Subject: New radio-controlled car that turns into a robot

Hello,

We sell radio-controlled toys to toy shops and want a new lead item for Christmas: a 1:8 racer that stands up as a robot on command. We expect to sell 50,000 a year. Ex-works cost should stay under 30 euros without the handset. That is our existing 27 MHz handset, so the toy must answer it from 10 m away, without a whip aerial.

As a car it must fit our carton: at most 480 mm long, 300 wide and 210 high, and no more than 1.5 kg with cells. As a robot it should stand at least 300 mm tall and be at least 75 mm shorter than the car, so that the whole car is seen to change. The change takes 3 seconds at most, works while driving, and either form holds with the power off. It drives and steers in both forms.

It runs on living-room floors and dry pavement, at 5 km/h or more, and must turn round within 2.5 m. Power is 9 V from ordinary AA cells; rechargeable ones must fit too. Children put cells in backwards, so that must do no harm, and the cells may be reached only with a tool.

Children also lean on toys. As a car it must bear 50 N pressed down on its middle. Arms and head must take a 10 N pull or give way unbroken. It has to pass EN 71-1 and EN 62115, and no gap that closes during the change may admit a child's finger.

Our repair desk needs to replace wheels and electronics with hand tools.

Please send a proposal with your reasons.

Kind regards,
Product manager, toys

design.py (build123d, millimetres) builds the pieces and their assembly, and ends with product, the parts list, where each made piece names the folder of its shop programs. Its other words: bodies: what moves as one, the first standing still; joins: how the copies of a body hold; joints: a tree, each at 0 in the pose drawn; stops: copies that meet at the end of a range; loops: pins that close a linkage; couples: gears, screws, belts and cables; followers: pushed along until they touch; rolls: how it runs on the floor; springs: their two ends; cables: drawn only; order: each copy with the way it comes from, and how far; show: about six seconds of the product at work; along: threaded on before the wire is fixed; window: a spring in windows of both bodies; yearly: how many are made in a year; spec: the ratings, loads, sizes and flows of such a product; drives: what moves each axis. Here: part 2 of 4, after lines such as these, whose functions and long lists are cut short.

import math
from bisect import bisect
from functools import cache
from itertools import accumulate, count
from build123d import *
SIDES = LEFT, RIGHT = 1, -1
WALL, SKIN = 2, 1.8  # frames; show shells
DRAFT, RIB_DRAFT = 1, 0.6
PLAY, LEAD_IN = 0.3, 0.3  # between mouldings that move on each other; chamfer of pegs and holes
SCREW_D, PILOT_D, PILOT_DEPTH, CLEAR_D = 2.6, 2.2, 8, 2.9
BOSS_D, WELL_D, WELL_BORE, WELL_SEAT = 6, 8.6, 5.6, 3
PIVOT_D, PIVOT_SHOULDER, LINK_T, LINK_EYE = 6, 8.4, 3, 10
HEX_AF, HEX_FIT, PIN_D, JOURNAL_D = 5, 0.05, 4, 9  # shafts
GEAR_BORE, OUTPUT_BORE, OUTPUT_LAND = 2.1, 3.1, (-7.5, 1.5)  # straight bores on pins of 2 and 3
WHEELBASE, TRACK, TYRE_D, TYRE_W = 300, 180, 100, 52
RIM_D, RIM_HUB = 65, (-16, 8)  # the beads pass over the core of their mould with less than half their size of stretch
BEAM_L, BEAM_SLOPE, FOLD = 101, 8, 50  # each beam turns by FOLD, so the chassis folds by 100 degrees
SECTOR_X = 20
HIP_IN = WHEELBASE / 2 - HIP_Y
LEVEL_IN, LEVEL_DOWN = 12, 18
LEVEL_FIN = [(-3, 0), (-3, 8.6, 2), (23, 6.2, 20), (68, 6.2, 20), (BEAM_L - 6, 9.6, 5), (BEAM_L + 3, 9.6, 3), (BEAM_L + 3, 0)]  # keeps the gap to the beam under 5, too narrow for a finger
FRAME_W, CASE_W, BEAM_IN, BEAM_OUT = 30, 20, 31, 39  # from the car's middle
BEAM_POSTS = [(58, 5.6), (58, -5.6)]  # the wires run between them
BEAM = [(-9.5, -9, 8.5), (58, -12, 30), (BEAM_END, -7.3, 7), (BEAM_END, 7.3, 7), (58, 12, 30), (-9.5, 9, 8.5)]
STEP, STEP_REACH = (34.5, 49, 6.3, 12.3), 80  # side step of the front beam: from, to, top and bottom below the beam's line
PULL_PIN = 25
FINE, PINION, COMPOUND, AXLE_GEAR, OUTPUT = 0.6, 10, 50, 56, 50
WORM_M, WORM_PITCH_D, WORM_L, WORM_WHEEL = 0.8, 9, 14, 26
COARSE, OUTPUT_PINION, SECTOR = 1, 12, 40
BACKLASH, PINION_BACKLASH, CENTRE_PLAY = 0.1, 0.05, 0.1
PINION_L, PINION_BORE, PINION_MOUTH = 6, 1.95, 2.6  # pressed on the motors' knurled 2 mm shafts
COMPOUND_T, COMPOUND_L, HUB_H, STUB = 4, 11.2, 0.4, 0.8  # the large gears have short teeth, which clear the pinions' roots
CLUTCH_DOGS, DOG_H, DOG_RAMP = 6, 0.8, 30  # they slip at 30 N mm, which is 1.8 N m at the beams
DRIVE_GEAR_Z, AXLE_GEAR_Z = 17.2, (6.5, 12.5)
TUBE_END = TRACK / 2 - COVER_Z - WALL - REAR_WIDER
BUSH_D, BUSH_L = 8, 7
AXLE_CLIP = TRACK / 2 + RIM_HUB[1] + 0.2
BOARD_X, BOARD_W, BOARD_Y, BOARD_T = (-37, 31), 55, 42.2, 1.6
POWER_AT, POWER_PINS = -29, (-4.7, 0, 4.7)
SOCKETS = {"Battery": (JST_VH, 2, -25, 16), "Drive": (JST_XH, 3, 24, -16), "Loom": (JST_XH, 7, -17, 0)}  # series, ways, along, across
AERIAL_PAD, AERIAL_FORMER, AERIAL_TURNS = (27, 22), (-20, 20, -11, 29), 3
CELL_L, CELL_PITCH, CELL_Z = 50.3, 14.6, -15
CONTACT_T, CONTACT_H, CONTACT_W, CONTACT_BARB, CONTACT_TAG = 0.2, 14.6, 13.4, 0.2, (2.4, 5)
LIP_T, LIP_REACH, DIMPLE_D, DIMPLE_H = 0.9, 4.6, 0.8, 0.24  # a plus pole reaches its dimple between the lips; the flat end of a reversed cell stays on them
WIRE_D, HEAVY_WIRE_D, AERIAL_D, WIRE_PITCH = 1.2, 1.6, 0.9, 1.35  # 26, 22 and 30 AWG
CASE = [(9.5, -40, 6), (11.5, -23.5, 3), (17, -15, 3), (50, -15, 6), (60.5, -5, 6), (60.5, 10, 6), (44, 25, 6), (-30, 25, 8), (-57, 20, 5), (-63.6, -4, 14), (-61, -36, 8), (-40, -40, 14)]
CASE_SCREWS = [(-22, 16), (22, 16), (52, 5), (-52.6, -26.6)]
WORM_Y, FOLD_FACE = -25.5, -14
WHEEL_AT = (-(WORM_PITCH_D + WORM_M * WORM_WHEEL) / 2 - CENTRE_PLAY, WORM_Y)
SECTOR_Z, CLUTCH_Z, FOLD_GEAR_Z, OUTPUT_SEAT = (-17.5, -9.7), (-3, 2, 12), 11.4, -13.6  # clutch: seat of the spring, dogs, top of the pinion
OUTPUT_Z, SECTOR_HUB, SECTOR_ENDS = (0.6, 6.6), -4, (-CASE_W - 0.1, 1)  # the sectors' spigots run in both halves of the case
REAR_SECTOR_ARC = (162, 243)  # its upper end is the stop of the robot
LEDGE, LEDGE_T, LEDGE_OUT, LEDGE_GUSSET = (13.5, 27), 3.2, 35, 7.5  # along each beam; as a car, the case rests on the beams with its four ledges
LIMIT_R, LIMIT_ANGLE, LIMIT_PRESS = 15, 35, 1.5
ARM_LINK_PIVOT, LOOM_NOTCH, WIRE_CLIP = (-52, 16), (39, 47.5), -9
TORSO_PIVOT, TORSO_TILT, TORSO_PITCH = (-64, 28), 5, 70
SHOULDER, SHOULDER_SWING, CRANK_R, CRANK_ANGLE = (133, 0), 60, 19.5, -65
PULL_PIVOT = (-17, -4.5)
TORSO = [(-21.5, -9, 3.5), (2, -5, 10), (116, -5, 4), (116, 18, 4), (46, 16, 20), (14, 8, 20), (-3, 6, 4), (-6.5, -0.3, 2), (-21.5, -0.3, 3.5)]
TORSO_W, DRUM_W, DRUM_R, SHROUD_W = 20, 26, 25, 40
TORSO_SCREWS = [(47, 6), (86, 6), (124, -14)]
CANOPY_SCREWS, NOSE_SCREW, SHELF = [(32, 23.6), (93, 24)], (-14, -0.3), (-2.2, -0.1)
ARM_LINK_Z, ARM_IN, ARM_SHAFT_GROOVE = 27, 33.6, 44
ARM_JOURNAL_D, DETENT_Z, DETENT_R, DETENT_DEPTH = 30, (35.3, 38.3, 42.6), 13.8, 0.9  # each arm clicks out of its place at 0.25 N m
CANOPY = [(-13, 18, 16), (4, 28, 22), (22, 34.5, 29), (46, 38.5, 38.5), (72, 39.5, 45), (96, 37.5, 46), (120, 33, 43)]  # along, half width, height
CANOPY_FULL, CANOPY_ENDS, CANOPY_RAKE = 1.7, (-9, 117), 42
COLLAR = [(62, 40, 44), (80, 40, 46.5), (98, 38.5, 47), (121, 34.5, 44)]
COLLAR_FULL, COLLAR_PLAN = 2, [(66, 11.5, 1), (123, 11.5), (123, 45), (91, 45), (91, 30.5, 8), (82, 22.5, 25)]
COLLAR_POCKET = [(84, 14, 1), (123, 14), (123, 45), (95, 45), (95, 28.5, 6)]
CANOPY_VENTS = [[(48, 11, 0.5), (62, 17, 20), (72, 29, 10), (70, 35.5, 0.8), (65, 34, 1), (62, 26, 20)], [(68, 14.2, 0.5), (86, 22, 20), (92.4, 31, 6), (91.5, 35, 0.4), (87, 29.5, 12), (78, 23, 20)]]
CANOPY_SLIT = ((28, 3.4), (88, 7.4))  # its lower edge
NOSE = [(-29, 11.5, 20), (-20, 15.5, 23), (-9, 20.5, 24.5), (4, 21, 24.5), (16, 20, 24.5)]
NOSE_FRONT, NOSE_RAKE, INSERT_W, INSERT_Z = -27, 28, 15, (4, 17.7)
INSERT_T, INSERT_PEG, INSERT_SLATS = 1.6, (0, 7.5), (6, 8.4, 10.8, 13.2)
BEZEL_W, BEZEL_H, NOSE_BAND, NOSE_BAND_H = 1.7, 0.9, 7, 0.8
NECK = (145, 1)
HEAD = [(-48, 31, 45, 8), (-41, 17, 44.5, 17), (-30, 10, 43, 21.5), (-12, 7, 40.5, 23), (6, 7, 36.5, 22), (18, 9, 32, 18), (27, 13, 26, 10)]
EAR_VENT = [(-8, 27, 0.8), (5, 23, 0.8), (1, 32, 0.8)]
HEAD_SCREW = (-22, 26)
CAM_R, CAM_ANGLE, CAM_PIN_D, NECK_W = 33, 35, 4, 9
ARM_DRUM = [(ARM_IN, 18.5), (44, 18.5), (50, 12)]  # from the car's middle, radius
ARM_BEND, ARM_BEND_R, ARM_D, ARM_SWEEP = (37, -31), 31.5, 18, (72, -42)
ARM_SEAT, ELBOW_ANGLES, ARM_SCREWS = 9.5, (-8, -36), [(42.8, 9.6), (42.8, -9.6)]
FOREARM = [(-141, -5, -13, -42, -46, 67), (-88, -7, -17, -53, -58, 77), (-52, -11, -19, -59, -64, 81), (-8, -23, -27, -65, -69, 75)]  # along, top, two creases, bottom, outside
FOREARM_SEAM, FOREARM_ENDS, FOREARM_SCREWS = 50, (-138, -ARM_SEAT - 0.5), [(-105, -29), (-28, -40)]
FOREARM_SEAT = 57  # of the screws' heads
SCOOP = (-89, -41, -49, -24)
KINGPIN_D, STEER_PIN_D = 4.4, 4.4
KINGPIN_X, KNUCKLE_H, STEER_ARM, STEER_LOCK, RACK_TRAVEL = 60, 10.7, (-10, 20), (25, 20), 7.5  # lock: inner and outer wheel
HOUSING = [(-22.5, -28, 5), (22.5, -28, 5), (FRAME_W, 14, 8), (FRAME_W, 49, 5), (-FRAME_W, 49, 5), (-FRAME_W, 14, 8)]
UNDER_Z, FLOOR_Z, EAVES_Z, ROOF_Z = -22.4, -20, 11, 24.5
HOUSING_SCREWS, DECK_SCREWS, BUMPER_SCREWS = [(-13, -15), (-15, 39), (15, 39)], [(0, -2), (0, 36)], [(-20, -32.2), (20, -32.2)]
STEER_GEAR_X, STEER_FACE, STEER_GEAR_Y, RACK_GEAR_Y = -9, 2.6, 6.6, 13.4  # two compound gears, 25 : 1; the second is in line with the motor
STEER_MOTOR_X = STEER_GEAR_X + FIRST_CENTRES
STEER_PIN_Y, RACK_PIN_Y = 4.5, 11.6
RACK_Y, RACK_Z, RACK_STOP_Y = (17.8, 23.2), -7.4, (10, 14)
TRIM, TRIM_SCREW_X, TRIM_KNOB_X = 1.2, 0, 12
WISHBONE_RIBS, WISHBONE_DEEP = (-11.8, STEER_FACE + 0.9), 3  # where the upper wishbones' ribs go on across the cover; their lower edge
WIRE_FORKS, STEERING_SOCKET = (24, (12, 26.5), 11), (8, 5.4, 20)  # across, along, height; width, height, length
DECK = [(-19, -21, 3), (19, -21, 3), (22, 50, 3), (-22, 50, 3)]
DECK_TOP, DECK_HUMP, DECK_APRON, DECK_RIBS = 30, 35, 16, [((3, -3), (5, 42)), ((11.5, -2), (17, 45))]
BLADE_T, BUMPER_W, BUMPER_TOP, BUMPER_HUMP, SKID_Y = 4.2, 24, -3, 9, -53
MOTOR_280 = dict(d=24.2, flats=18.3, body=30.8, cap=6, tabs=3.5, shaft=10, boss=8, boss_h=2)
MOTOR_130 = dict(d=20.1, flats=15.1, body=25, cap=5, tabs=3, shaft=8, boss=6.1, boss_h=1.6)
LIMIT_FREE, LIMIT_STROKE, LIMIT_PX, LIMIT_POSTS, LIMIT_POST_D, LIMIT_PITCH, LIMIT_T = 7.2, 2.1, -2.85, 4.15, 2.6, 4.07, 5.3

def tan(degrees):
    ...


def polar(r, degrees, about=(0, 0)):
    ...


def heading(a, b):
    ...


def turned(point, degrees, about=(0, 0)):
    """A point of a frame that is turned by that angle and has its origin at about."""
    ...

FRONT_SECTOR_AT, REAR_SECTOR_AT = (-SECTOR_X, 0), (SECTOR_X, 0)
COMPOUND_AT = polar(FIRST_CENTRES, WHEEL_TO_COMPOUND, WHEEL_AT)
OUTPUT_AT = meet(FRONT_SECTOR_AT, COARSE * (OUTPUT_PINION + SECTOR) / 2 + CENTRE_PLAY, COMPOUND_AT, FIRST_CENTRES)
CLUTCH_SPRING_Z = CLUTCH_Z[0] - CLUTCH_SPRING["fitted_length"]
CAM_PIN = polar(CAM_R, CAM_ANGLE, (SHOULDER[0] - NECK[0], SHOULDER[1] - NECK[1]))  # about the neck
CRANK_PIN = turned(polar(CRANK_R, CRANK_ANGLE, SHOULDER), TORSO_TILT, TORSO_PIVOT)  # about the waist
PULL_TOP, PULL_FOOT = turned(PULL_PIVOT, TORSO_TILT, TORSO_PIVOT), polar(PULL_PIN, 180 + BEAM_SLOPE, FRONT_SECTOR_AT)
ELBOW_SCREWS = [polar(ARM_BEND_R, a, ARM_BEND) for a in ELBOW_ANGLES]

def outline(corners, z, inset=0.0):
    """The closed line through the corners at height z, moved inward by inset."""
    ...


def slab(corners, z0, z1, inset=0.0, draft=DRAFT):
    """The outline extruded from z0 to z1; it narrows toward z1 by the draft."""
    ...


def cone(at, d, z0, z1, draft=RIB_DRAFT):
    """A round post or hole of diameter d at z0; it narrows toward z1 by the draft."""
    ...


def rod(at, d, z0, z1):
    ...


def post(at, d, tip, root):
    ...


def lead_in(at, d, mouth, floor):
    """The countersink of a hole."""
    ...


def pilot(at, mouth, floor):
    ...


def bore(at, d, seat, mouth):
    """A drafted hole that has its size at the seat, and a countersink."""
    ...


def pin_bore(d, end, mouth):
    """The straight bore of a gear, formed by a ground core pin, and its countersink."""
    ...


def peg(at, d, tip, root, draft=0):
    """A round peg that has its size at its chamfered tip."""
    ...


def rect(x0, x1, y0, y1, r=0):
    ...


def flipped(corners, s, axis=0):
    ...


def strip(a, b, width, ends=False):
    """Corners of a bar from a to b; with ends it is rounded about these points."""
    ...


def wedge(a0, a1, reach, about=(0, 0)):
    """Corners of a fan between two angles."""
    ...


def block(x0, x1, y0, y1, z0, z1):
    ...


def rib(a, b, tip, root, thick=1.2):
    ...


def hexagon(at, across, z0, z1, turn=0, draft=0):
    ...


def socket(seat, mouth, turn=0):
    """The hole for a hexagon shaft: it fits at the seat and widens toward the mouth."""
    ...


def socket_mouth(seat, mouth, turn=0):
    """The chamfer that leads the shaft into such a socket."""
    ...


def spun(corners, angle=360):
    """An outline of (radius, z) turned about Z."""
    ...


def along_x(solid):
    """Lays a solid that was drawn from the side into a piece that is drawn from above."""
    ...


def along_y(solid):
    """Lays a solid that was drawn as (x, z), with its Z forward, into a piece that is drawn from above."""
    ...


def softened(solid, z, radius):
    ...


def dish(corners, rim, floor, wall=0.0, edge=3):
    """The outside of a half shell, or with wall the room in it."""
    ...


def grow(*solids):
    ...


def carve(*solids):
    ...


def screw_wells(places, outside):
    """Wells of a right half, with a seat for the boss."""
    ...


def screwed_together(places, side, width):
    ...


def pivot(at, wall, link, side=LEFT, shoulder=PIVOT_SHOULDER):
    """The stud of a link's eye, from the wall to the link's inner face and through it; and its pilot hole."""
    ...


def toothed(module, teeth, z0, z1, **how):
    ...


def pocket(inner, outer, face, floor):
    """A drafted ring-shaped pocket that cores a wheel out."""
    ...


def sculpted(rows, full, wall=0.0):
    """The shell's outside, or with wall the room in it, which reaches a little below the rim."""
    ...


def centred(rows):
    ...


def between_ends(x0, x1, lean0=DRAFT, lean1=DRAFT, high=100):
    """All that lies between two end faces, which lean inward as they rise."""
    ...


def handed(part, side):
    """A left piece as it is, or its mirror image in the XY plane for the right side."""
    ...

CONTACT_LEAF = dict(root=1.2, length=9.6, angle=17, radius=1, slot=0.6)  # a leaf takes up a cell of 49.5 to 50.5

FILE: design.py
CONTACTS = {  # rows that it spans, its leaves (middle, width) at the minus poles, its dimple (middle, side) at a plus pole, and whether it has a solder tag
    "Contact bridge": (2, [(-CELL_PITCH / 2, 6)], [(CELL_PITCH / 2, 1)], False),
    "Contact bridge rear": (2, [(CELL_PITCH / 2, 6)], [(-CELL_PITCH / 2, 1)], False),
    "Contact terminal": (1, [(0, 6)], [], True),
    "Contact plus": (1, [], [(0, 1)], True),
    "Contact link": (1, [(-3, 2.8), (3, 2.8)], [(0, -1)], False),  # the plus pole of one cell bears on the strip between the leaves, which press on the next
}


def contact_outline(name):
    """The plate has chamfers to lead it in, and two barbs on each edge that bite into the box's posts."""
    rows, _, _, tag = CONTACTS[name]
    x, y, (wide, high) = (CONTACT_W + (rows - 1) * CELL_PITCH) / 2, CONTACT_H / 2, CONTACT_TAG
    barbs = [corner for at in (-0.5, 2.2) for corner in ((x, at), (x + CONTACT_BARB, at + 0.3), (x, at + 1.8))]
    half = [(x, -y, 0.8), *barbs, (x, y - 2), (x - 2, y), *([(wide / 2, y), (wide / 2, y + high, 0.8)] if tag else [])]
    return half + flipped(half[::-1], -1)


def make_contact(name):
    (_, leaves, dimples, _), leaf, t = CONTACTS[name], CONTACT_LEAF, CONTACT_T
    root = -CONTACT_H / 2 + leaf["root"]
    with BuildPart() as contact:
        with BuildSketch():
            add(Face(outline(contact_outline(name), 0)))
            for x, width in leaves:
                with Locations((x, root)):
                    Rectangle(width + 2 * leaf["slot"], leaf["length"] + leaf["slot"], align=(Align.CENTER, Align.MIN), mode=Mode.SUBTRACT)
        extrude(amount=t)
        for x, s in dimples:
            front, back = (t + s * t) / 2, (t - s * t) / 2
            grow(cone((x, 0), DIMPLE_D + 2 * DIMPLE_H, front, front + s * DIMPLE_H, 45))
            carve(cone((x, 0), DIMPLE_D + 2 * DIMPLE_H, back, back + s * DIMPLE_H, 45))
        for x, width in leaves:  # each leaf is bent up at its root
            with BuildSketch(Plane.YZ.offset(x - width / 2)):
                with BuildLine():
                    radius, centre = leaf["radius"] + t / 2, (root + 0.5, leaf["radius"] + t)
                    Line((root, t / 2), (root + 0.5, t / 2))
                    bend = CenterArc(centre, radius, -90, leaf["angle"])
                    Line(bend @ 1, bend @ 1 + (bend % 1) * (leaf["length"] - 0.5 - bend.length))
                trace(line_width=t)
            extrude(amount=width)
    return contact.part


def socket_pins(name):
    """Along and across, for each pin."""
    series, ways, along, across = SOCKETS[name]
    return [(along, across + (k - (ways - 1) / 2) * series["pitch"]) for k in range(ways)]


def on_board(along, across):
    return along - sum(BOARD_X) / 2, across


def make_board():
    with BuildPart() as board:
        with BuildSketch():
            RectangleRounded(BOARD_X[1] - BOARD_X[0], BOARD_W, 1)
            with Locations(*[on_board(POWER_AT + x, 0) for x in POWER_PINS]):
                Circle(0.75, mode=Mode.SUBTRACT)
            with Locations(on_board(*AERIAL_PAD)):
                Circle(0.5, mode=Mode.SUBTRACT)
            for name, (series, *_) in SOCKETS.items():
                with Locations(*[on_board(*pin) for pin in socket_pins(name)]):
                    Circle(series["hole"] / 2, mode=Mode.SUBTRACT)
        extrude(amount=BOARD_T)
    return board.part


# ---- Gears and shafts


def make_pinion():
    with BuildPart() as pinion:
        grow(toothed(FINE, PINION, 0, PINION_L, backlash=PINION_BACKLASH))
        Hole(PINION_BORE / 2)
        carve(cone((0, 0), PINION_MOUTH, 0, 1, 45))
    return pinion.part


WORM_LEAD, WORM_ROOT_D, WORM_D = math.pi * WORM_M, WORM_PITCH_D - 2.5 * WORM_M, WORM_PITCH_D + 2 * WORM_M
WORM_GROOVE = 0.6  # width at the root


def make_worm():
    deep = (WORM_D - WORM_ROOT_D) / 2 + 0.2
    top = WORM_GROOVE / 2 + deep * tan(20)
    groove = Plane.XZ * Face(outline([(WORM_ROOT_D / 2, -WORM_GROOVE / 2), (WORM_ROOT_D / 2 + deep, -top), (WORM_ROOT_D / 2 + deep, top), (WORM_ROOT_D / 2, WORM_GROOVE / 2)], 0))
    turn = Solid.sweep(groove, Wire([Edge.make_helix(WORM_LEAD, WORM_LEAD, WORM_ROOT_D / 2)]), is_frenet=True)
    with BuildPart() as worm:
        grow(rod((0, 0), WORM_D, 0, WORM_L).rotate(Axis.Z, 45))
        for k in range(-1, math.ceil(WORM_L / WORM_LEAD) + 1):
            carve(Pos(0, 0, k * WORM_LEAD) * turn)
        Hole(PINION_BORE / 2)
        carve(cone((0, 0), PINION_MOUTH, 0, 1, 45))
    return worm.part


def make_compound_gear():
    with BuildPart() as gear:
        grow(toothed(FINE, COMPOUND, 0, COMPOUND_T), toothed(FINE, PINION, COMPOUND_T, COMPOUND_L - HUB_H), rod((0, 0), 4.2, COMPOUND_T, COMPOUND_L))
        carve(pocket(2.8, FINE * COMPOUND / 2 - 2.6, 0, COMPOUND_T - 2), pin_bore(GEAR_BORE, COMPOUND_L, 0))
    return gear.part


def make_axle_gear():
    with BuildPart() as gear:
        grow(toothed(FINE, AXLE_GEAR, *AXLE_GEAR_Z))
        carve(pocket(4.8, FINE * AXLE_GEAR / 2 - 2.8, AXLE_GEAR_Z[0], AXLE_GEAR_Z[1] - 2.2), socket(*AXLE_GEAR_Z[::-1]))
    return gear.part


def clutch_dogs():
    foot, top = 0.2 + (DOG_H + 0.2) / tan(DOG_RAMP), CLUTCH_Z[1] + DOG_H
    tooth = along_x(slab([(-foot, CLUTCH_Z[1] - 0.2), (foot, CLUTCH_Z[1] - 0.2), (0.2, top), (-0.2, top)], 3.6, 7, draft=0))
    return [Rot(0, 0, 360 * k / CLUTCH_DOGS) * tooth for k in range(CLUTCH_DOGS)]


def make_worm_wheel():
    """It gives way along its pin against the clutch spring, which sits on its spigot."""
    seat, face, _ = CLUTCH_Z
    with BuildPart() as wheel:
        grow(toothed(WORM_M, WORM_WHEEL, -face, face, backlash=0.08), *(dog & rod((0, 0), 12, 0, 5) for dog in clutch_dogs()))
        carve(pocket(3.5, WORM_M * WORM_WHEEL / 2 - 3, -face, -0.4))
        grow(post((0, 0), 7.4, seat, 0), post((0, 0), 5.4, seat - 5, seat))
        carve(pin_bore(GEAR_BORE, face, seat - 5))
    return wheel.part


def make_clutch_pinion():
    with BuildPart() as pinion:
        grow(cone((0, 0), 13, CLUTCH_Z[1], CLUTCH_Z[1] + 2.8), toothed(FINE, PINION, CLUTCH_Z[1] + 2.8, CLUTCH_Z[2]), cone((0, 0), 4.2, CLUTCH_Z[2], CLUTCH_Z[2] + 1, 2))
        carve(*clutch_dogs(), pin_bore(GEAR_BORE, CLUTCH_Z[2] + 1, CLUTCH_Z[1]))
    return pinion.part


def make_output_gear():
    low, high = OUTPUT_Z
    with BuildPart() as gear:
        grow(toothed(FINE, OUTPUT, low, high), cone((0, 0), 15.2, SECTOR_Z[1] + PLAY, low, -2), toothed(COARSE, OUTPUT_PINION, SECTOR_Z[0] + PLAY, SECTOR_Z[1] + PLAY, backlash=0.15))
        carve(pocket(3.3, 5.9, high, SECTOR_Z[1] + 2.3), pocket(7.7, FINE * OUTPUT / 2 - 2.6, high, low + 2.2), post((0, 0), 6.2, OUTPUT_SEAT + 0.2, SECTOR_Z[0]))
        carve(rod((0, 0), OUTPUT_BORE, *OUTPUT_LAND), post((0, 0), OUTPUT_BORE, OUTPUT_LAND[0], OUTPUT_SEAT), bore((0, 0), OUTPUT_BORE, OUTPUT_LAND[1], high))  # straight in its middle
    return gear.part


def make_sector(front):
    """Both have teeth toward each other; the front one also has teeth for the output gear, the rear one the cam for the end switches."""
    low, high = SECTOR_Z
    drive = heading(FRONT_SECTOR_AT, OUTPUT_AT) % 360
    arcs = [sector_arc(middle - FOLD - 14, middle + 14) for middle in (0, drive)] if front else [REAR_SECTOR_ARC]
    turn, middle = BEAM_SLOPE if front else -BEAM_SLOPE, sum(SECTOR_ENDS) / 2
    with BuildPart() as sector:
        grow(cone((0, 0), 11.4, low, SECTOR_HUB), peg((0, 0), JOURNAL_D, SECTOR_ENDS[0], low), peg((0, 0), JOURNAL_D, SECTOR_ENDS[1], SECTOR_HUB, RIB_DRAFT))
        for arc in arcs:
            grow(toothed(COARSE, SECTOR, low, high, turn=0 if front else 180 / SECTOR, backlash=0.15) & slab(wedge(*arc, 30), low, high, draft=0))
        if not front:
            lobe = [(0, 0), *(polar(LIMIT_R + lift, LIMIT_ANGLE + a) for a, lift in ((-16, -0.7), (-1, LIMIT_PRESS), (1, LIMIT_PRESS), (16, -0.7)))]
            grow(slab(lobe, low, low + 4, draft=0))
        carve(pocket(5.8, COARSE * SECTOR / 2 - 3.8, high, low + 4), *(hole(middle, end, turn) for hole in (socket, socket_mouth) for end in SECTOR_ENDS))
        carve(cone(polar(COARSE * SECTOR / 2 - 2.5, 0 if front else 180), 1.4, high, high - 0.4, 30))  # timing mark: as a car, the two face each other
    return sector.part


def sector_arc(*ends):
    """The angles moved to the middles of the front sector's nearest tooth gaps."""
    pitch = 360 / SECTOR
    return [(round(a / pitch - 0.5) + 0.5) * pitch for a in ends]


SHAFT_CHAMFER, CLIP_GROOVE = 0.4, (0.7, 3.2)  # width and diameter of the groove for a DIN 6799 clip
SHAFTS = {  # hexagon bar: length, grooves (from the end, width, diameter)
    "Rear axle": (2 * (AXLE_CLIP + 2.7), (2, *CLIP_GROOVE)),
    "Waist shaft": (2 * (BEAM_OUT - WALL) - 0.6, None),
    "Shoulder shaft": (2 * (ARM_SHAFT_GROOVE + 3), (2, 2, 3.6)),
}


def make_shaft(name):
    length, groove = SHAFTS[name]
    end, r = length / 2, HEX_AF / 2 - SHAFT_CHAMFER
    with BuildPart() as shaft:
        with BuildSketch():
            RegularPolygon(HEX_AF / 2, 6, major_radius=False)
        extrude(amount=end, both=True)
        add(spun([(0, -end), (r, -end), (r + 2, 2 - end), (r + 2, end - 2), (r, end), (0, end)]), mode=Mode.INTERSECT)
        if groove:
            carve(*(spun(rect(groove[2] / 2, 4, s * (end - groove[0]), s * (end - groove[0] - groove[1]))) for s in (1, -1)))
    return shaft.part


HINGE_PIN_L, PIN_HEAD = 75, (7, 1.6)
GEAR_PINS = {"Drive": (2, 26), "Fold": (2, 36), "Steering": (2, 22), "Rack": (2, 15), "Output": (3, 36)}


def make_headed_pin(length):
    r, (head, high) = PIN_D / 2, PIN_HEAD
    with BuildPart() as pin:
        grow(spun([(0, -length), (r - 0.4, -length), (r, 0.8 - length), (r, 0), (head / 2, 0), (head / 2, high, 0.5), (0, high)]))
    return pin.part


def make_axle_bush():
    reach = TRACK / 2 + RIM_HUB[0] - TUBE_END - 2 * 0.2
    with BuildPart() as bush:
        grow(peg((0, 0), BUSH_D - 0.15, -BUSH_L, 0, RIB_DRAFT), rod((0, 0), BUSH_D + 3.6, 0, 1.8), post((0, 0), BUSH_D + 0.4, reach, 1))
        carve(socket(-BUSH_L, reach))
    return bush.part


# ---- Waist case, beams and links


def limit_place(k):
    """The end switch for the car (0) or the robot (1) in the waist case; its plunger points at the rear sector."""
    return Pos(*REAR_SECTOR_AT, SECTOR_Z[0] - 0.5) * Rot(0, 0, LIMIT_ANGLE - k * FOLD) * Pos(LIMIT_R + LIMIT_FREE, -LIMIT_PX) * Rot(0, 0, 90)


def on_lug(along):
    """A point of the lug that carries the torso's hinge, from the hinge toward the case."""
    return polar(along, -45, TORSO_PIVOT)


def robot_stop():
    """The block in the right half that the rear sector meets as a robot."""
    end = REAR_SECTOR_ARC[0] - FOLD
    plan = [(12, end), (18.5, end), (18.5, end - 8), (17, end - 22), (15, end - 22), (12, end - 10)]
    return slab([polar(*corner, REAR_SECTOR_AT) for corner in plan], SECTOR_Z[1] - 0.2, 1 - CASE_W, 0.1, -RIB_DRAFT) & dish(CASE, 0, -CASE_W, WALL / 2, 2.5)


def ledge(end, side):
    """A gusseted ledge on the case's wall, which lies on the top edge of the rear (1) or the front (-1) beam."""
    (x0, y0, _), (x1, y1, _) = BEAM[-1], BEAM[-2]
    slope, root = heading((x0, y0), (x1, y1)), side * (CASE_W - 1)

    def at(along, above):
        x, y = turned(polar(above, slope + 90, (along, y0 + (along - x0) * tan(slope))), -BEAM_SLOPE, REAR_SECTOR_AT)
        return end * x, y

    under = (LEDGE_OUT - BEAM_IN) * tan(RIB_DRAFT) + 0.02
    pad = slab([at(LEDGE[0], under), at(LEDGE[1], under), at(LEDGE[1], LEDGE_T), at(LEDGE[0], LEDGE_T)], side * LEDGE_OUT, root, draft=-RIB_DRAFT)
    gussets = [rib(at(along, 1), at(along, LEDGE_GUSSET + 2), side * (ARM_LINK_Z - 0.5), root, 1.6) for along in (LEDGE[0] + 1.2, sum(LEDGE) / 2 - 1, LEDGE[1] - 3.2)]
    return pad.fuse(*gussets)


def torso_rest(side):
    """A rib across the case's top, on which the torso lies as a car; it stands under a screw of the torso."""
    x, under = TORSO_SCREWS[1][0], TORSO[1][1]
    foot, top = (turned((x, under - down), TORSO_TILT, TORSO_PIVOT) for down in (6.5, 0.3))
    return rib(foot, top, side * 17, 0, 1.6)


def loom_notch():
    """The way in for the five wires of the fold, at the seam of the left half."""
    return slab(rect(*LOOM_NOTCH, CASE[3][1] - 1, CASE[3][1] + WALL + 1), 0, 5 * WIRE_PITCH + 0.8)


@cache
def make_waist_case(side):
    floor, out, inner = side * (CASE_W - 1), side * CASE_W, side * (CASE_W - WALL)
    sectors, top = (FRONT_SECTOR_AT, REAR_SECTOR_AT), FOLD_FACE + MOTOR_280["body"]
    studs = [pivot((s * (SECTOR_X - LEVEL_IN), -LEVEL_DOWN), CASE_W, BEAM_IN, side) for s in (1, -1)] + [pivot(ARM_LINK_PIVOT, CASE_W, ARM_LINK_Z, side)]
    cradles = [FOLD_FACE - 0.9, top + 0.9]
    with BuildPart() as case:
        grow(dish(CASE, 0, out, edge=2.5), slab(strip(on_lug(0), on_lug(15), 6.4), 0, side * 7.6), cone(TORSO_PIVOT, 7.6, 0, side * 8))
        carve(dish(CASE, 0, out, WALL, 2.5), slab(strip(on_lug(5.6), on_lug(9), 2.4, True), side * 7.6, side * WALL))
        grow(*(stud for stud, _ in studs), *(ledge(end, side) for end in (1, -1)), torso_rest(side))
        if side == LEFT:
            grow(*(post(at, 12.6, SECTOR_HUB + PLAY, floor) for at in sectors), post(WHEEL_AT, 6, CLUTCH_Z[2] + 1.05, floor))
            grow(post(COMPOUND_AT, 5, FOLD_GEAR_Z + 0.2, floor), post(OUTPUT_AT, 6, FOLD_GEAR_Z + 1, floor), rib(polar(4, 150, OUTPUT_AT), polar(15, 150, OUTPUT_AT), OUTPUT_Z[1] + PLAY, floor))
            grow(*(rib((-6.6, y), (6.6, y), -3.5, floor, 1.4) for y in cradles), *(rib((-6, y), (6, y), MOTOR_280["flats"] / 2 + 0.1, floor, 1.4) for y in (FOLD_FACE + 6, top - 9)))
            grow(*(limit_place(k) * post((0, 1.5), 3.6, LIMIT_T + 0.1, 2 * CASE_W - WALL - 1) for k in (0, 1)))
            carve(*(bore(at, JOURNAL_D + 0.2, 0, SECTOR_HUB + PLAY) for at in sectors), *(post(at, JOURNAL_D + 0.2, 0, out) for at in sectors), loom_notch())
            grow(*(rib((-4, y), (4, y), CASE_W + 4.5, floor) for y in (WIRE_CLIP - 1.3, WIRE_CLIP + 1.3)))  # clip for the steering's wires
            seat = MOTOR_280["boss"] / 2 + 0.05
            carve(*(Pos(0, y) * along_y(slab([(-seat - 0.1, -5), (seat + 0.1, -5), (seat, seat, seat - 0.05), (-seat, seat, seat - 0.05)], -1.5, 1.5, draft=0)) for y in cradles))
        else:
            grow(post(WHEEL_AT, 7.4, CLUTCH_SPRING_Z, floor), post(COMPOUND_AT, 4.4, FOLD_GEAR_Z - COMPOUND_L - 0.2, floor), post(OUTPUT_AT, 5.6, OUTPUT_SEAT, floor))
            grow(*(rib((-2, y), (2, y), -MOTOR_280["boss"] / 2 - 0.1, floor) for y in cradles), robot_stop())
            carve(*(rod(at, JOURNAL_D + 0.2, inner, out) for at in sectors), *(lead_in(at, JOURNAL_D + 0.2, inner, out) for at in sectors))
            carve(*(limit_place(k) * rod((s * LIMIT_POSTS, 0), LIMIT_POST_D + 0.1, 0, -WALL) for k in (0, 1) for s in SIDES))
        carve(*(post(at, 2.02, 19 if side == LEFT else -17.2, 0) for at in (WHEEL_AT, COMPOUND_AT)), post(OUTPUT_AT, 3.02, 17.4 if side == LEFT else -19, 0))
        screwed_together(CASE_SCREWS, side, CASE_W)
        carve(*(hole for _, hole in studs), post(TORSO_PIVOT, PIN_D + 0.15, side * 8, 0))
    return case.part


@cache
def make_beam(front, side):
    """Half of a beam, from its waist pivot along X."""
    floor, inner, end = side * (BEAM_OUT - 1), side * (BEAM_OUT - WALL), (BEAM_L, 0)
    with BuildPart() as beam:
        grow(dish(BEAM, side * BEAM_IN, side * BEAM_OUT, edge=2.5))
        carve(dish(BEAM, side * BEAM_IN, side * BEAM_OUT, WALL, 2.5))
        grow(post((0, 0), 11, side * (CASE_W + PLAY), floor), post(end, 7.4, side * (FRAME_W + PLAY), floor))
        grow(*(rib((a, 0), (b, 0), side * (BEAM_IN + 1), floor) for a, b in ((4, 50), (66, BEAM_L - 3))))
        grow(rib(*BEAM_POSTS, BEAM_IN if side == LEFT else -3, floor, 1.8))  # ties the posts together; on the left it stays clear of the wires
        if front:
            pin = (PULL_PIN, 0)
            grow(peg(pin, PIVOT_D - 0.05, side * (CASE_W + 0.6), side * BEAM_IN, RIB_DRAFT), post(pin, PIVOT_SHOULDER, side * (CASE_W + 1 + LINK_T + PLAY), floor))
            grow(softened(slab(rect(*STEP, 2.2), side * BEAM_IN, side * STEP_REACH, draft=1.3), side * STEP_REACH, 1.2))
            carve(cone(pin, 3, side * CASE_W, inner), slab(rect(*STEP, 2.2), side * BEAM_IN, side * (STEP_REACH - 14), SKIN - 0.2, DRAFT))
        if side == LEFT:  # on the right, the sector's spigot carries the shaft
            grow(peg((0, 0), JOURNAL_D + 0.35, CASE_W - WALL + 0.1, CASE_W + 2, RIB_DRAFT))
        carve(socket(inner, 0), socket_mouth(inner, CASE_W - WALL + 0.1 if side == LEFT else -CASE_W - PLAY), post(end, PIN_D + 0.05, inner - 4 * (side == LEFT), 0))
        if side == LEFT:
            carve(rod(end, PIN_D - 0.04, 0, BEAM_OUT))  # grips the hinge pin's knurl
            grow(*(post(at, WELL_D, 0, floor) for at in BEAM_POSTS), *(post(at, BOSS_D, -1, 1) for at in BEAM_POSTS))
            carve(*(pilot(at, -1, PILOT_DEPTH) for at in BEAM_POSTS), *(post(at, WELL_BORE - 0.6, PILOT_DEPTH - 1.5, BEAM_OUT) for at in BEAM_POSTS))
        else:
            carve(rod(end, 2.6, inner, -BEAM_OUT))  # for a punch that drives the hinge pin out
            screw_wells(BEAM_POSTS, -BEAM_OUT)
    return beam.part


LINKS = {"Level link": BEAM_L, "Torso link": math.dist(PULL_TOP, PULL_FOOT), "Arm link": math.dist(ARM_LINK_PIVOT, CRANK_PIN)}


def make_link(name):
    with BuildPart() as link:
        with BuildSketch():
            Rectangle(LINKS[name], 7, align=(Align.MIN, Align.CENTER))
            if name == "Level link":
                add(Face(outline(LEVEL_FIN, 0)))
            with Locations((0, 0), (LINKS[name], 0)):
                Circle(LINK_EYE / 2)
                Circle((PIVOT_D + 0.2) / 2, mode=Mode.SUBTRACT)
        extrude(amount=LINK_T / 2, both=True)
    return link.part


# ---- Torso, head and arms


def neck_way(side):
    return slab([SHOULDER, polar(50, -52, SHOULDER), (185, 50), (93, 50), (93, 10)], 0, side * (DRUM_W - WALL), draft=RIB_DRAFT)


def torso_ways(side):
    """Openings along the seam: for the hinge lug, and for the nose's screw and its driver."""
    x, y = NOSE_SCREW
    return slab(rect(-9.5, 11, -10, -1.5), 0, side * 8.5), along_y(rod((x, 0), CLEAR_D, -y - 1, 3 - y)), along_y(rod((x, 0), 6, 2.6, 10))


@cache
def make_torso(side):
    floor, out, drum = side * (TORSO_W - 1), side * TORSO_W, side * DRUM_W
    stud, hole = pivot(PULL_PIVOT, TORSO_W - 1.5, TORSO_W + 1, side, 7)
    plan = [(-2, TORSO_W - 1), *((x, half - 0.5) for x, half, _ in CANOPY[1:-1]), (104, CANOPY[-2][1] - 1.5), (104, TORSO_W - 1)]
    with BuildPart() as torso:
        grow(dish(TORSO, 0, out, edge=2.5), cone(SHOULDER, 2 * DRUM_R, 0, drum, DRAFT))
        shroud = cone(SHOULDER, 2 * DRUM_R - 1, drum - side, side * SHROUD_W, DRAFT).cut(cone(SHOULDER, 2 * DRUM_R - 6, drum, side * SHROUD_W, -DRAFT))
        grow(shroud & slab(wedge(-15, 176, 50, SHOULDER), drum, side * SHROUD_W))
        grow(slab(rect(-5, 106, *SHELF), floor, side * 42, draft=RIB_DRAFT) & along_y(slab([(x, side * z) for x, z in plan], -5, 5, draft=0)))  # shelf under the canopy
        carve(dish(TORSO, 0, out, WALL, 2.5), cone(SHOULDER, 2 * (DRUM_R - WALL), 0, drum - side * WALL, DRAFT), neck_way(side))
        grow(stud, post(PULL_PIVOT, 5.2, side * 15.5, floor), post((0, 0), 7.4, side * (8 + PLAY), floor), rib((0.5, 2.5), (0.5, 5), side * 9, floor, 4))
        x, y = TORSO_SCREWS[1]
        grow(rib((x, TORSO[1][1] + 1.5), (x, y - 2.5), 0, floor, 1.6))  # backs the floor over the rest on the waist case
        grow(post(NECK, 7.6, side * (NECK_W + PLAY), drum - side), peg(NECK, 5, side * (NECK_W - 2.6), side * (NECK_W + 1)))
        carve(hole, post((0, 0), 8.1, side * (8 + PLAY), 0), post((0, 0), PIN_D + 0.05, side * 18.2, 0), rod(SHOULDER, JOURNAL_D + PLAY, 0, drum), cone(NECK, 3, drum, side * (NECK_W - 1)))
        screwed_together(TORSO_SCREWS[:2], side, TORSO_W)
        screwed_together(TORSO_SCREWS[2:], side, DRUM_W)
        carve(*torso_ways(side), *(along_y(slab(strip((x, side * -z), (x, side * -50), CLEAR_D, True), -1, 4, draft=0)) for x, z in CANOPY_SCREWS))
    return torso.part


@cache
def canopy_body(wall=0.0):
    return sculpted(centred(CANOPY), CANOPY_FULL, wall)


def canopy_slit(s):
    """The long slit in that flank; its upper wall stands square to the skin."""
    ends = [strip(*((x, z + width / 2 - drop) for x, z in CANOPY_SLIT), width, True) for width, drop in ((0.8, 0), (5, 0.25))]
    return along_y(Solid.make_loft([outline(corners, -s * y) for corners, y in zip(ends, (32, 44))], True))


def shoulder_relief(more=0.0):
    return along_y(rod(SHOULDER, 2 * (DRUM_R + 0.6 + more), -50, 50))


def collar_shape(wall=0.0):
    return sculpted(centred(COLLAR), COLLAR_FULL, wall)


def collar_body(wall=0.0):
    """The raised collar on each side, or with wall the pocket under it."""
    plan = COLLAR_POCKET if wall else COLLAR_PLAN
    return [collar_shape(wall) & slab(flipped(plan, s, 1), -1, 60) & between_ends(0, CANOPY_ENDS[1] + wall) for s in SIDES]


def head_way():
    return slab([(NECK[0] + x - 2, s * (half + 1), 0) for s in SIDES for x, _, _, half in HEAD[:4][::s]], 5, 60, draft=-DRAFT)


def make_canopy():
    bosses = [(x, s * y) for x, y in CANOPY_SCREWS for s in SIDES]
    with BuildPart() as canopy:
        grow(canopy_body() & between_ends(*CANOPY_ENDS, CANOPY_RAKE, high=60), *collar_body())
        carve(canopy_body(SKIN))
        carve(*collar_body(SKIN))
        carve(shoulder_relief(), head_way(), *(canopy_slit(s) for s in SIDES))
        grow(*(post(at, 5, 0, 60) & (canopy_body(SKIN / 2) if at[0] < COLLAR[0][0] else collar_shape(SKIN / 2)) for at in bosses))
        carve(*(pilot(at, 0, 18 if at[0] < COLLAR[0][0] else 24) for at in bosses))
        carve(*(slab(flipped(vent, s, 1), 10, 50, draft=-DRAFT) for vent in CANOPY_VENTS for s in SIDES))
    return canopy.part


def nose_face():
    """The upright plane through the foot of the nose's front; its Z points ahead."""
    return Location(Plane((NOSE_FRONT, 0, 0), x_dir=(0, -1, 0), z_dir=(-1, 0, 0)))


def raked(back, front):
    """What lies between two distances from the nose's raked front."""
    return Rot(-NOSE_RAKE, 0, 0) * block(-60, 60, -60, 80, back, front)


def insert_seat():
    return (slab(arch(0.15), -20, 60, draft=0) & raked(-INSERT_T / 2, 80)).fuse(rod(INSERT_PEG, 3, 0, -8.2))


def arch(more=0.0):
    half, (low, high) = INSERT_W / 2 + more, INSERT_Z
    return [(-half - 1, low - more, 0.8), (half + 1, low - more, 0.8), (half - 1.5, high + more, half - 2), (1.5 - half, high + more, half - 2)]


def nose_ends(front=0.0, rear=0.0):
    return between_ends(NOSE_FRONT + front, CANOPY_ENDS[0] - 0.15 + rear, NOSE_RAKE, -CANOPY_RAKE, 45)


def make_nose():
    seam, band = CANOPY_ENDS[0] - 0.15, [(x, half + NOSE_BAND_H, high + NOSE_BAND_H) for x, half, high in NOSE]
    foot, top = arch(BEZEL_W)[1], arch(BEZEL_W)[2:]
    bezel = [(-foot[0] - 0.4, -1), (foot[0] + 0.4, -1), *top]
    with BuildPart() as nose:
        grow(sculpted(centred(NOSE), 2.2) & nose_ends(), nose_face() * (slab(bezel, -20, 60, draft=0) & raked(-1, BEZEL_H)) & block(-60, 0, -30, 30, 0, 30))
        grow(sculpted(centred(band), 2.2) & between_ends(seam - NOSE_BAND, seam, CANOPY_RAKE, -CANOPY_RAKE, 45))  # collar in front of the canopy
        carve(sculpted(centred(NOSE), 2.2, SKIN) & nose_ends(2.8, 2))
        grow(post((NOSE_SCREW[0], 0), 5, NOSE_SCREW[1] + 0.1, 40) & Pos(0, 0, 0.3) * sculpted(centred(NOSE), 2.2, SKIN / 2) & nose_ends(1))
        carve(pilot((NOSE_SCREW[0], 0), -1, 17), nose_face() * insert_seat())
    return nose.part


def make_nose_insert():
    with BuildPart() as insert:
        grow(slab(arch(), -20, 5, draft=0) & raked(-INSERT_T / 2, INSERT_T / 2))
        fillet(insert.faces().sort_by(SortBy.AREA)[-2:].sort_by(Axis.Z)[-1].edges(), 0.6)
        carve(*(block(-4.4, 4.4, y - 0.4, y + 0.4, -20, 5) & raked(INSERT_T / 2 - 0.3, 5) for y in INSERT_SLATS))  # grille
        grow(peg(INSERT_PEG, 2.94, -7.8, -INSERT_PEG[1] * tan(NOSE_RAKE) - 0.05) & raked(-10, 0))
    return insert.part


@cache
def head_body(wall=0.0):
    return sculpted(HEAD, 2.4, wall) & between_ends(HEAD[0][0] + 0.5 + wall, HEAD[-1][0] - 0.5 - wall, 3, 3)


NECK_PLATE = [(-6, -6, 5.9), (6, -6, 5.9), (6, 16, 1), (-6, 16, 1)]


def face_slots():  # visor and mouth
    return [slab(strip((-52, 24), (-39, 27.5), 4), 0, 11), *(slab(strip((-45, y - 4), (-33 + dx, y), 1.6), 0, 6) for y, dx in ((18.5, -3), (15, 0)))]

def lever_way():
    return slab(rect(-9, 30, -10, 14.5), 0, NECK_W - WALL)


@cache
def make_head(side):
    slot = [polar(r, heading((0, 0), CAM_PIN)) for r in (CAM_R - 12.6, math.hypot(*CAM_PIN) + 0.6)]
    raised = Pos(0, 1.4) * head_body()
    crest, brow = Pos(0, 0.8) * raised & slab(rect(-45, 20, 25, 60), 0, 3.5), Pos(0, 2.4) * raised & slab(rect(-37, -30, 30, 60), 0, 2.4)
    ridge = raised & slab(rect(-42, 14, 25, 60), 0, 10)
    with BuildPart() as head:
        grow(head_body(), ridge, crest, brow, slab(NECK_PLATE, NECK_W - WALL, NECK_W, draft=0))
        carve(head_body(SKIN))
        grow(slab(strip(*slot, CAM_PIN_D + 3.2, True), 2.3, 25, draft=-RIB_DRAFT) & head_body(SKIN / 2))
        carve(lever_way(), rod((0, 0), 5.2, 0, 12), slab(strip(*slot, CAM_PIN_D + 0.15, True), 8, 0, draft=-RIB_DRAFT))
        carve(slab(strip(*slot, CAM_PIN_D + 0.15, True), 8, 25, draft=RIB_DRAFT) & head_body(SKIN + 0.1))
        carve(*face_slots())
        carve(slab(EAR_VENT, 12, 26, draft=-DRAFT))  # ear vent
        if side == LEFT:
            grow(post(HEAD_SCREW, BOSS_D, -1, 25) & head_body(SKIN / 2), post(HEAD_SCREW, BOSS_D, -1, 1))
            carve(pilot(HEAD_SCREW, -1, 19))
        else:
            grow(post(HEAD_SCREW, WELL_D, 0, 25) & head_body(SKIN / 2))
            carve(rod(HEAD_SCREW, BOSS_D + 0.2, -1, 1), post(HEAD_SCREW, WELL_BORE, WELL_SEAT, 30), rod(HEAD_SCREW, CLEAR_D, 0, 4))
    return handed(head.part, side)


def make_head_cam():
    tip = polar(CAM_R, CAM_ANGLE)
    lever = [turned(corner, CAM_ANGLE) for corner in ((0, -4.3), (CAM_R, -3.1), (CAM_R, 3.1), (0, 4.3))]
    with BuildPart() as cam:
        grow(slab(lever, -1.9, 1.9, draft=0), rod(tip, 6.4, -1.9, 1.9), *(cone((0, 0), JOURNAL_D, 0, z) for z in (6, -6)), *(peg(tip, CAM_PIN_D, z, 0) for z in (7, -7)))
        carve(socket(-6, 6, 90 - TORSO_TILT), socket_mouth(-6, 6, 90 - TORSO_TILT))
    return cam.part


def make_shoulder_crank():
    """Its outer end is the journal of the upper arm."""
    pin, low, high, end = (CRANK_R, 0), ARM_LINK_Z + LINK_T + PLAY, ARM_IN - PLAY, DETENT_Z[0] - 0.2
    with BuildPart() as crank:
        grow(slab(strip((0, 0), pin, 11, True), low, high, draft=0), post((0, 0), ARM_JOURNAL_D, end, low), post((0, 0), 10.8, DRUM_W + PLAY, low))
        grow(peg((0, 0), JOURNAL_D - 0.1, DRUM_W - 4, low, RIB_DRAFT), peg(pin, PIVOT_D - 0.08, DRUM_W + 0.6, low, RIB_DRAFT))
        carve(socket(end, 0, 90), cone(pin, 2.8, high, DRUM_W + 2.4), pocket(5, ARM_JOURNAL_D / 2 - WALL, end, high))
    return crank.part


def make_shoulder_detent():
    """Two springy fingers, whose notches hold the ridges in the upper arm."""
    (low, high, end), outer = DETENT_Z, DETENT_R - 0.2
    half = [(outer - 1.6, 4.2), (outer - 0.6, 4.2), (DETENT_R + DETENT_DEPTH, 2.1), (DETENT_R + DETENT_DEPTH, 1.45)]
    with BuildPart() as detent:
        with BuildSketch(Plane.XY.offset(low)):
            Circle(outer)
            Circle(outer - 2.3, mode=Mode.SUBTRACT)
            Polygon((0, 0), polar(40, -20), polar(40, -90), polar(40, -160), align=None, mode=Mode.SUBTRACT)
            Rectangle(5, outer - 1, align=(Align.CENTER, Align.MIN))
        extrude(amount=high - low)
        grow(*(slab(flipped([*half, (DETENT_R - 0.1, 0), *flipped(half[::-1], -1, 1)], s), low, high, draft=0) for s in SIDES), post((0, 0), JOURNAL_D - 0.1, end, low))
        carve(socket(end, low, 90))
    return detent.part


@cache
def upper_arm_body(wall=0.0):
    """Shoulder drum and curved tube, as seen from the front: X outward, Y up."""
    (x0, r0), (x1, r1), (x2, r2) = ARM_DRUM
    drum = along_x(spun([(0, x0 - 1), (r0 - wall, x0 - 1), (r1 - wall, x1 + 3 - wall, 4 - wall), (r2 - wall, x2 - wall), (0, x2 + 0.5 - wall)]))
    drum &= Pos(0, 0, -20) * between_ends(x0 + wall - 0.35, 100)
    start = Plane((*polar(ARM_BEND_R, ARM_SWEEP[0], ARM_BEND), 0), x_dir=(0, 0, 1), z_dir=(*polar(1, ARM_SWEEP[0] - 90), 0))
    tube = Solid.revolve(start * Face(Wire.make_circle(ARM_D / 2 - wall)), ARM_SWEEP[0] - ARM_SWEEP[1], Axis((*ARM_BEND, 0), (0, 0, -1)))
    end = Plane((*polar(ARM_BEND_R, ARM_SWEEP[1], ARM_BEND), 0), x_dir=(0, 0, 1), z_dir=(*polar(1, ARM_SWEEP[1] - 90), 0))
    r = ARM_D / 2 - wall
    elbow = end.location * spun([(0, 0), (r, 0), (r, 7 - wall, 6.5 - wall), (0, 7 - wall)])
    return drum.fuse(tube, elbow)


def crank_seat():
    return along_x(rod((0, 0), ARM_JOURNAL_D + PLAY, 30, DETENT_Z[0] + 0.6))


@cache
def make_upper_arm(side):
    """One half; the left arm's rear half is the right arm's front half."""
    half, mid = block(0, 100, -80, 40, 0, 30), upper_arm_body(SKIN / 2)
    with BuildPart() as arm:
        grow(upper_arm_body() & half)
        carve(upper_arm_body(SKIN))
        carve(crank_seat())
        grow(*(rib((x, -8), (x, 8), 0, 25, thick) & mid for x, thick in ((DETENT_Z[2] - 1.5, 1.6), (ARM_SHAFT_GROOVE, 1.3))))
        grow(along_x(slab([(0, DETENT_R + 0.1), (1.6, DETENT_R + 1.2), (1.7, 17.5), (-1.7, 17.5), (-1.6, DETENT_R + 1.2)], *DETENT_Z[:2], draft=0)))
        grow(*(hexagon(at, 6, 0, ARM_SEAT, draft=-DRAFT) & mid for at in ELBOW_SCREWS), *(cone(at, 6.6, ARM_SEAT - 2, ARM_SEAT) for at in ELBOW_SCREWS))
        carve(along_x(rod((0, 0), JOURNAL_D + 0.2, DETENT_Z[1], DETENT_Z[2] + 0.2)), along_x(rod((0, 0), 3.8, 40, ARM_SHAFT_GROOVE + 1.5)), *(post(at, CLEAR_D - 0.1, ARM_SEAT, -1) for at in ELBOW_SCREWS))
        if side == LEFT:
            grow(*(post(at, BOSS_D, -1, 25) & mid for at in ARM_SCREWS))
            carve(*(pilot(at, -1, 11) for at in ARM_SCREWS))
        else:
            grow(*(post(at, WELL_D - 0.4, 0, 25) & mid & half for at in ARM_SCREWS))
            carve(*(h for at in ARM_SCREWS for h in (rod(at, BOSS_D + 0.2, -1, 1), post(at, WELL_BORE - 0.3, WELL_SEAT, 30), rod(at, CLEAR_D, 0, 4))))
    return handed(arm.part, side)


@cache
def forearm_body(wall=0.0):
    wires = []
    for x, top, crease, low_crease, bottom, outside in FOREARM:
        corners = [(top + 1, FOREARM_SEAM - 4), (bottom - 1, FOREARM_SEAM - 4), (low_crease, outside, 5), (crease, outside, 2.4), (top - 0.1 * (top - crease), (FOREARM_SEAM + outside) / 2, 12)]
        wires.append(along_x(outline(corners, x, wall)))
    return Solid.make_loft(wires)


def forearm_ends(x0, x1):
    return Pos(0, 0, FOREARM_SEAM) * (between_ends(x0, x1) & block(-200, 20, -90, 20, 0, 50))


def scoop(wall=0.0):
    x0, x1, y0, y1 = SCOOP
    mouth, floor = [(x0 - 8, y0 + 8, 1.5), (x1, y0 - 3, 1.5), (x1, y1 + 1, 1.5), (x0 - 8, y1 + 2, 1.5)], [(x0 + 10, y0 + 12, 1.5), (x1 - 14, y0 + 8, 1.5), (x1 - 14, y1 - 2, 1.5), (x0 + 10, y1 - 2, 1.5)]
    return Solid.make_loft([outline(mouth, 83, -wall), outline(floor, 73 - wall, -wall * 0.6)], True)


def elbow_fins(more=0.0):
    return [slab(rect(FOREARM_ENDS[1] - 10, -ARM_SEAT + more * 9, y - 2.9 - more, y + 2.9 + more), FOREARM_SEAM - 4, x + 3 + more, draft=RIB_DRAFT) for x, y in ELBOW_SCREWS]


@cache
def make_forearm(side):
    with BuildPart() as forearm:
        grow(forearm_body() & forearm_ends(*FOREARM_ENDS))
        carve((forearm_body(SKIN) & Pos(0, 0, -1) * forearm_ends(-150, FOREARM_ENDS[1] - SKIN)).cut(scoop(SKIN)), scoop())
        grow(*(post(at, 5.4, FOREARM_SEAT + WALL, 85) & forearm_body(SKIN / 2) for at in FOREARM_SCREWS))
        carve(*(pilot(at, FOREARM_SEAT + WALL, 80) & forearm_body(SKIN + 0.1) for at in FOREARM_SCREWS), *elbow_fins(0.2))
    return handed(forearm.part, side)


@cache
def make_fist(side):
    """The forearm's inner half, with the fist in its mouth."""
    xs = [FOREARM_ENDS[0], FOREARM[1][0], FOREARM[2][0], FOREARM_ENDS[1]]
    plate = [(x, row[1] - 0.8, 4 if k in (0, 3) else 60) for k, (x, row) in enumerate(zip(xs, FOREARM))] + [(x, row[4] + 0.8, 4 if k in (0, 3) else 60) for k, (x, row) in enumerate(zip(xs, FOREARM))][::-1]
    fist, inner = rect(FOREARM_ENDS[0] + 1.5, FOREARM_ENDS[0] + 22, -39.5, -14, 4), FOREARM_SEAM - 5
    with BuildPart() as half:
        grow(dish(plate, FOREARM_SEAM, inner, edge=2.5))
        carve(dish(plate, FOREARM_SEAM, inner, SKIN, 2.5))
        grow(softened(slab(fist, inner + 1, 64.5), 64.5, 2.5), *elbow_fins(), *(post(at, WELL_D, FOREARM_SEAT + WALL, inner + 1) for at in FOREARM_SCREWS))
        carve(slab(fist, inner, 62.7, 2.4), *(slab(rect(FOREARM_ENDS[0], FOREARM_ENDS[0] + 2.6, y - 0.6, y + 0.6), 66, FOREARM_SEAM) for y in (-20.5, -26.7, -33)))
        carve(*(h for at in FOREARM_SCREWS for h in (rod(at, CLEAR_D, inner, 60), post(at, WELL_BORE, FOREARM_SEAT, inner))))
        carve(*(slab(rect(FOREARM_ENDS[1] - 8.4, FOREARM_ENDS[1] - 2, y - 1.3, y + 1.3, 0.5), inner, x - 3, draft=RIB_DRAFT) for x, y in ELBOW_SCREWS))
        carve(*(along_x(pilot((y, x), -ARM_SEAT, -ARM_SEAT - 8)) for x, y in ELBOW_SCREWS))
    return handed(half.part, side)


# ---- Steering housing, deck and bumper

WISHBONE = [(20, -15), (KINGPIN_X + 5, -4.4, 4), (KINGPIN_X + 5, 4.4, 4), (20, 13)]
STEER_SEATS = [  # ribs with half bearings: x, y, half width, thickness, bore, and its two ends
    (STEER_MOTOR_X, STEER_FACE + 0.9, 6, 1.2, MOTOR_130["boss"] + 0.1, STEER_FACE, STEER_FACE + 1.8),
    (STEER_MOTOR_X, STEER_FACE - MOTOR_130["body"] - 0.9, 4.6, 1.2, MOTOR_130["boss"] + 0.1, -25, -22),
    (STEER_GEAR_X, STEER_GEAR_Y - 1.8, 3.5, 2.6, 2.05, STEER_PIN_Y - 0.1, STEER_GEAR_Y),
    (STEER_GEAR_X, 26.1, 3.5, 2.4, 2.05, 24, STEER_PIN_Y + GEAR_PINS["Steering"][1] + 0.1),
    (STEER_MOTOR_X, RACK_GEAR_Y - 1.4, 3.5, 2.1, 2.05, RACK_PIN_Y - 0.1, RACK_GEAR_Y),
    (STEER_MOTOR_X, 26.1, 3.5, 2.4, 2.05, 24, RACK_PIN_Y + GEAR_PINS["Rack"][1] + 0.1),
]
RACK_MIDDLE = sum(RACK_Y) / 2


def steering_seats(root, front_root):
    """Cradles of the motor and of the gears' pins, and the seats of the ankle pin and the socket; tub and cover have the same."""
    wide, high, _ = STEERING_SOCKET
    grow(*(rib((x - half, y), (x + half, y), 0, front_root if y < -18 else root, thick) for x, y, half, thick, *_ in STEER_SEATS))
    carve(*(along_y(rod((x, 0), d, -y0, -y1)) for x, _, _, _, d, y0, y1 in STEER_SEATS), along_x(rod((HIP_IN, 0), PIN_D + 0.2, -35, 35)))
    carve(block(-wide / 2 - 0.1, wide / 2 + 0.1, 44, 52, -high / 2 - 0.1, high / 2 + 0.1))


def walls(root):
    """The housing's wall, from the seam to where it meets its floor or roof."""
    return slab(HOUSING, root, 0, draft=RIB_DRAFT).cut(slab(HOUSING, root, 0, WALL + 0.1, -RIB_DRAFT))


def level_stud(s):
    return [along_x(solid) for solid in pivot((HIP_IN + LEVEL_IN, -LEVEL_DOWN), FRAME_W, BEAM_IN, s)]


def make_steering_tub():
    under, skid = UNDER_Z, [(-23, -20), (-23, SKID_Y + 6, 12), (0, SKID_Y - 1, 40), (23, SKID_Y + 6, 12), (23, -20)]
    with BuildPart() as tub:
        grow(slab(HOUSING, FLOOR_Z, under), slab(skid, FLOOR_Z, under), walls(FLOOR_Z), *(slab(flipped(WISHBONE, s), FLOOR_Z, under) for s in (1, -1)))
        for s in (1, -1):
            kingpin = (s * KINGPIN_X, 0)
            grow(post(kingpin, 8.6, -KNUCKLE_H - PLAY, FLOOR_Z), *(rib((s * x, y), (s * (KINGPIN_X - 2), y / 5), FLOOR_Z + 4, FLOOR_Z - 1, 1.5) for x, y in ((24.5, -11.5), (29, 9.5))))
            grow(level_stud(s)[0], slab(rect(s * 26, s * 29, HIP_IN + LEVEL_IN - 3, HIP_IN + LEVEL_IN + 3), FLOOR_Z, -LEVEL_DOWN + 3))
            carve(bore(kingpin, KINGPIN_D + 0.12, under, -KNUCKLE_H - PLAY), level_stud(s)[1])
        steering_seats(FLOOR_Z - 1, FLOOR_Z - 1)
        grow(rib((STEER_MOTOR_X - 5, -5), (STEER_MOTOR_X + 5, -5), -MOTOR_130["flats"] / 2 - 0.1, FLOOR_Z - 1))
        x, forks, high = WIRE_FORKS  # they keep the motor's wires clear of the gears
        grow(*(rib((x - 2.2, y), (x + 2.2, y), high + 2.6, FLOOR_Z - 1, 1.4) for y in forks))
        carve(*(block(x - 0.65, x + 0.65, y - 2, y + 2, high - 0.7, high + 2.6) for y in forks))
        screw_wells(HOUSING_SCREWS, under)
        carve(along_x(slab([(RACK_Y[0] - 0.2, RACK_Z - 0.1), (RACK_Y[1] + 0.2, RACK_Z - 0.1), (RACK_Y[1] + 0.3, 1), (RACK_Y[0] - 0.3, 1)], -35, 35, draft=0)))
        carve(*(rod(at, CLEAR_D, under, FLOOR_Z) for at in BUMPER_SCREWS))
        carve(*(slab(strip((x - TRIM, RACK_MIDDLE), (x + TRIM, RACK_MIDDLE), d, True), under, FLOOR_Z, draft=0) for x, d in ((TRIM_SCREW_X, CLEAR_D), (TRIM_KNOB_X, 3.8))))
    return tub.part


def hood(wall=0.0):
    """The cover above its eaves: upright, then chamfered in to the deck."""
    wide, narrow = [(-23.8, -19.5, 3), (23.8, -19.5, 3), *HOUSING[2:]], [(-19, -18.5, 3), (19, -18.5, 3), (22, 14, 8), (23.5, 48, 3), (-23.5, 48, 3), (-22, 14, 8)]
    return Solid.make_loft([outline(wide, EAVES_Z, wall), outline(wide, EAVES_Z + 6 - wall / 2, wall + 0.15), outline(narrow, ROOF_Z - wall, wall * 0.75)], True)


def wishbone_ribs(s):
    """The two webs of an upper wishbone, which carries the whole load of its wheel: deep at the wall, and clear of the knuckle."""
    taper = along_y(slab([(s * x, z) for x, z in ((0, WISHBONE_DEEP), (32, WISHBONE_DEEP), (52, 7.5), (54, EAVES_Z + 0.5), (70, EAVES_Z + 0.5), (70, 30), (0, 30))], -30, 30, draft=0))
    lines = [((s * x, y), (s * (KINGPIN_X - 2), y / 5)) for x, y in zip((23.6, 26.4), WISHBONE_RIBS)]
    return [rib(*line, z, EAVES_Z + 1, 2) & taper for line in lines for z in (EAVES_Z + 6.8, 0)]


def make_steering_cover():
    room = slab(HOUSING, -1, EAVES_Z + 0.5, 1, 0).fuse(hood(1))
    with BuildPart() as cover:
        grow(softened(slab(HOUSING, EAVES_Z, EAVES_Z + 2.4), EAVES_Z + 2.4, 1.8), hood(), walls(EAVES_Z), *(slab(flipped(WISHBONE, s), EAVES_Z, EAVES_Z + 2.4) for s in (1, -1)))
        for s in (1, -1):
            kingpin = (s * KINGPIN_X, 0)
            grow(post(kingpin, 8.6, EAVES_Z + 7, EAVES_Z + 1), *wishbone_ribs(s))
            carve(bore(kingpin, KINGPIN_D + 0.22, EAVES_Z + 7, EAVES_Z))
        carve(hood(WALL + 0.1))
        roof = ROOF_Z - 1
        grow(*(post(at, BOSS_D, -1, roof) & room for at in HOUSING_SCREWS))
        # bulkheads between the two wishbones; the front one is the motor's saddle
        saddle = along_y(rod((STEER_MOTOR_X, 0), MOTOR_130["d"] + 0.3, 0, 20)) & block(-30, 30, -30, 0, -10, MOTOR_130["flats"] / 2 + 0.1)
        grow(*((rib((-FRAME_W, y), (FRAME_W, y), WISHBONE_DEEP, roof, 1.1) & room).cut(saddle) for y in WISHBONE_RIBS))
        keeper = STEER_GEAR_Y + COMPOUND_L + 0.8  # keeps the first gear in its place
        grow(rib((STEER_GEAR_X - 3, keeper), (STEER_GEAR_X + 3, keeper), 0, roof))
        steering_seats(roof, EAVES_Z + 1)
        carve(along_y(rod((STEER_GEAR_X, 0), 2.1, -keeper - 1, 1 - keeper)))
        carve(*(pilot(at, -1, PILOT_DEPTH + 1) for at in HOUSING_SCREWS), *(cone(at, 3.6, ROOF_Z, PILOT_DEPTH + 1) for at in HOUSING_SCREWS))
        carve(*(rod(at, 5.7, ROOF_Z - 3, ROOF_Z) for at in DECK_SCREWS))
    return cover.part


def deck_humps(wall=0.0):
    """The steps of the deck's front: front, rear, top."""
    steps = [(DECK[0][1], -3, DECK_TOP + 1.5), (DECK[0][1] + 4.5, -4.5, DECK_TOP + 3.8), (DECK[0][1] + 9, -6, DECK_HUMP)]
    humps = [(slab(rect(-18.6 + k / 2, 18.6 - k / 2, front + 0.3, rear, 2), ROOF_Z, top - wall, wall, 3), top) for k, (front, rear, top) in enumerate(steps)]
    return [hump if wall else softened(hump, top, 1.1) for hump, top in humps]
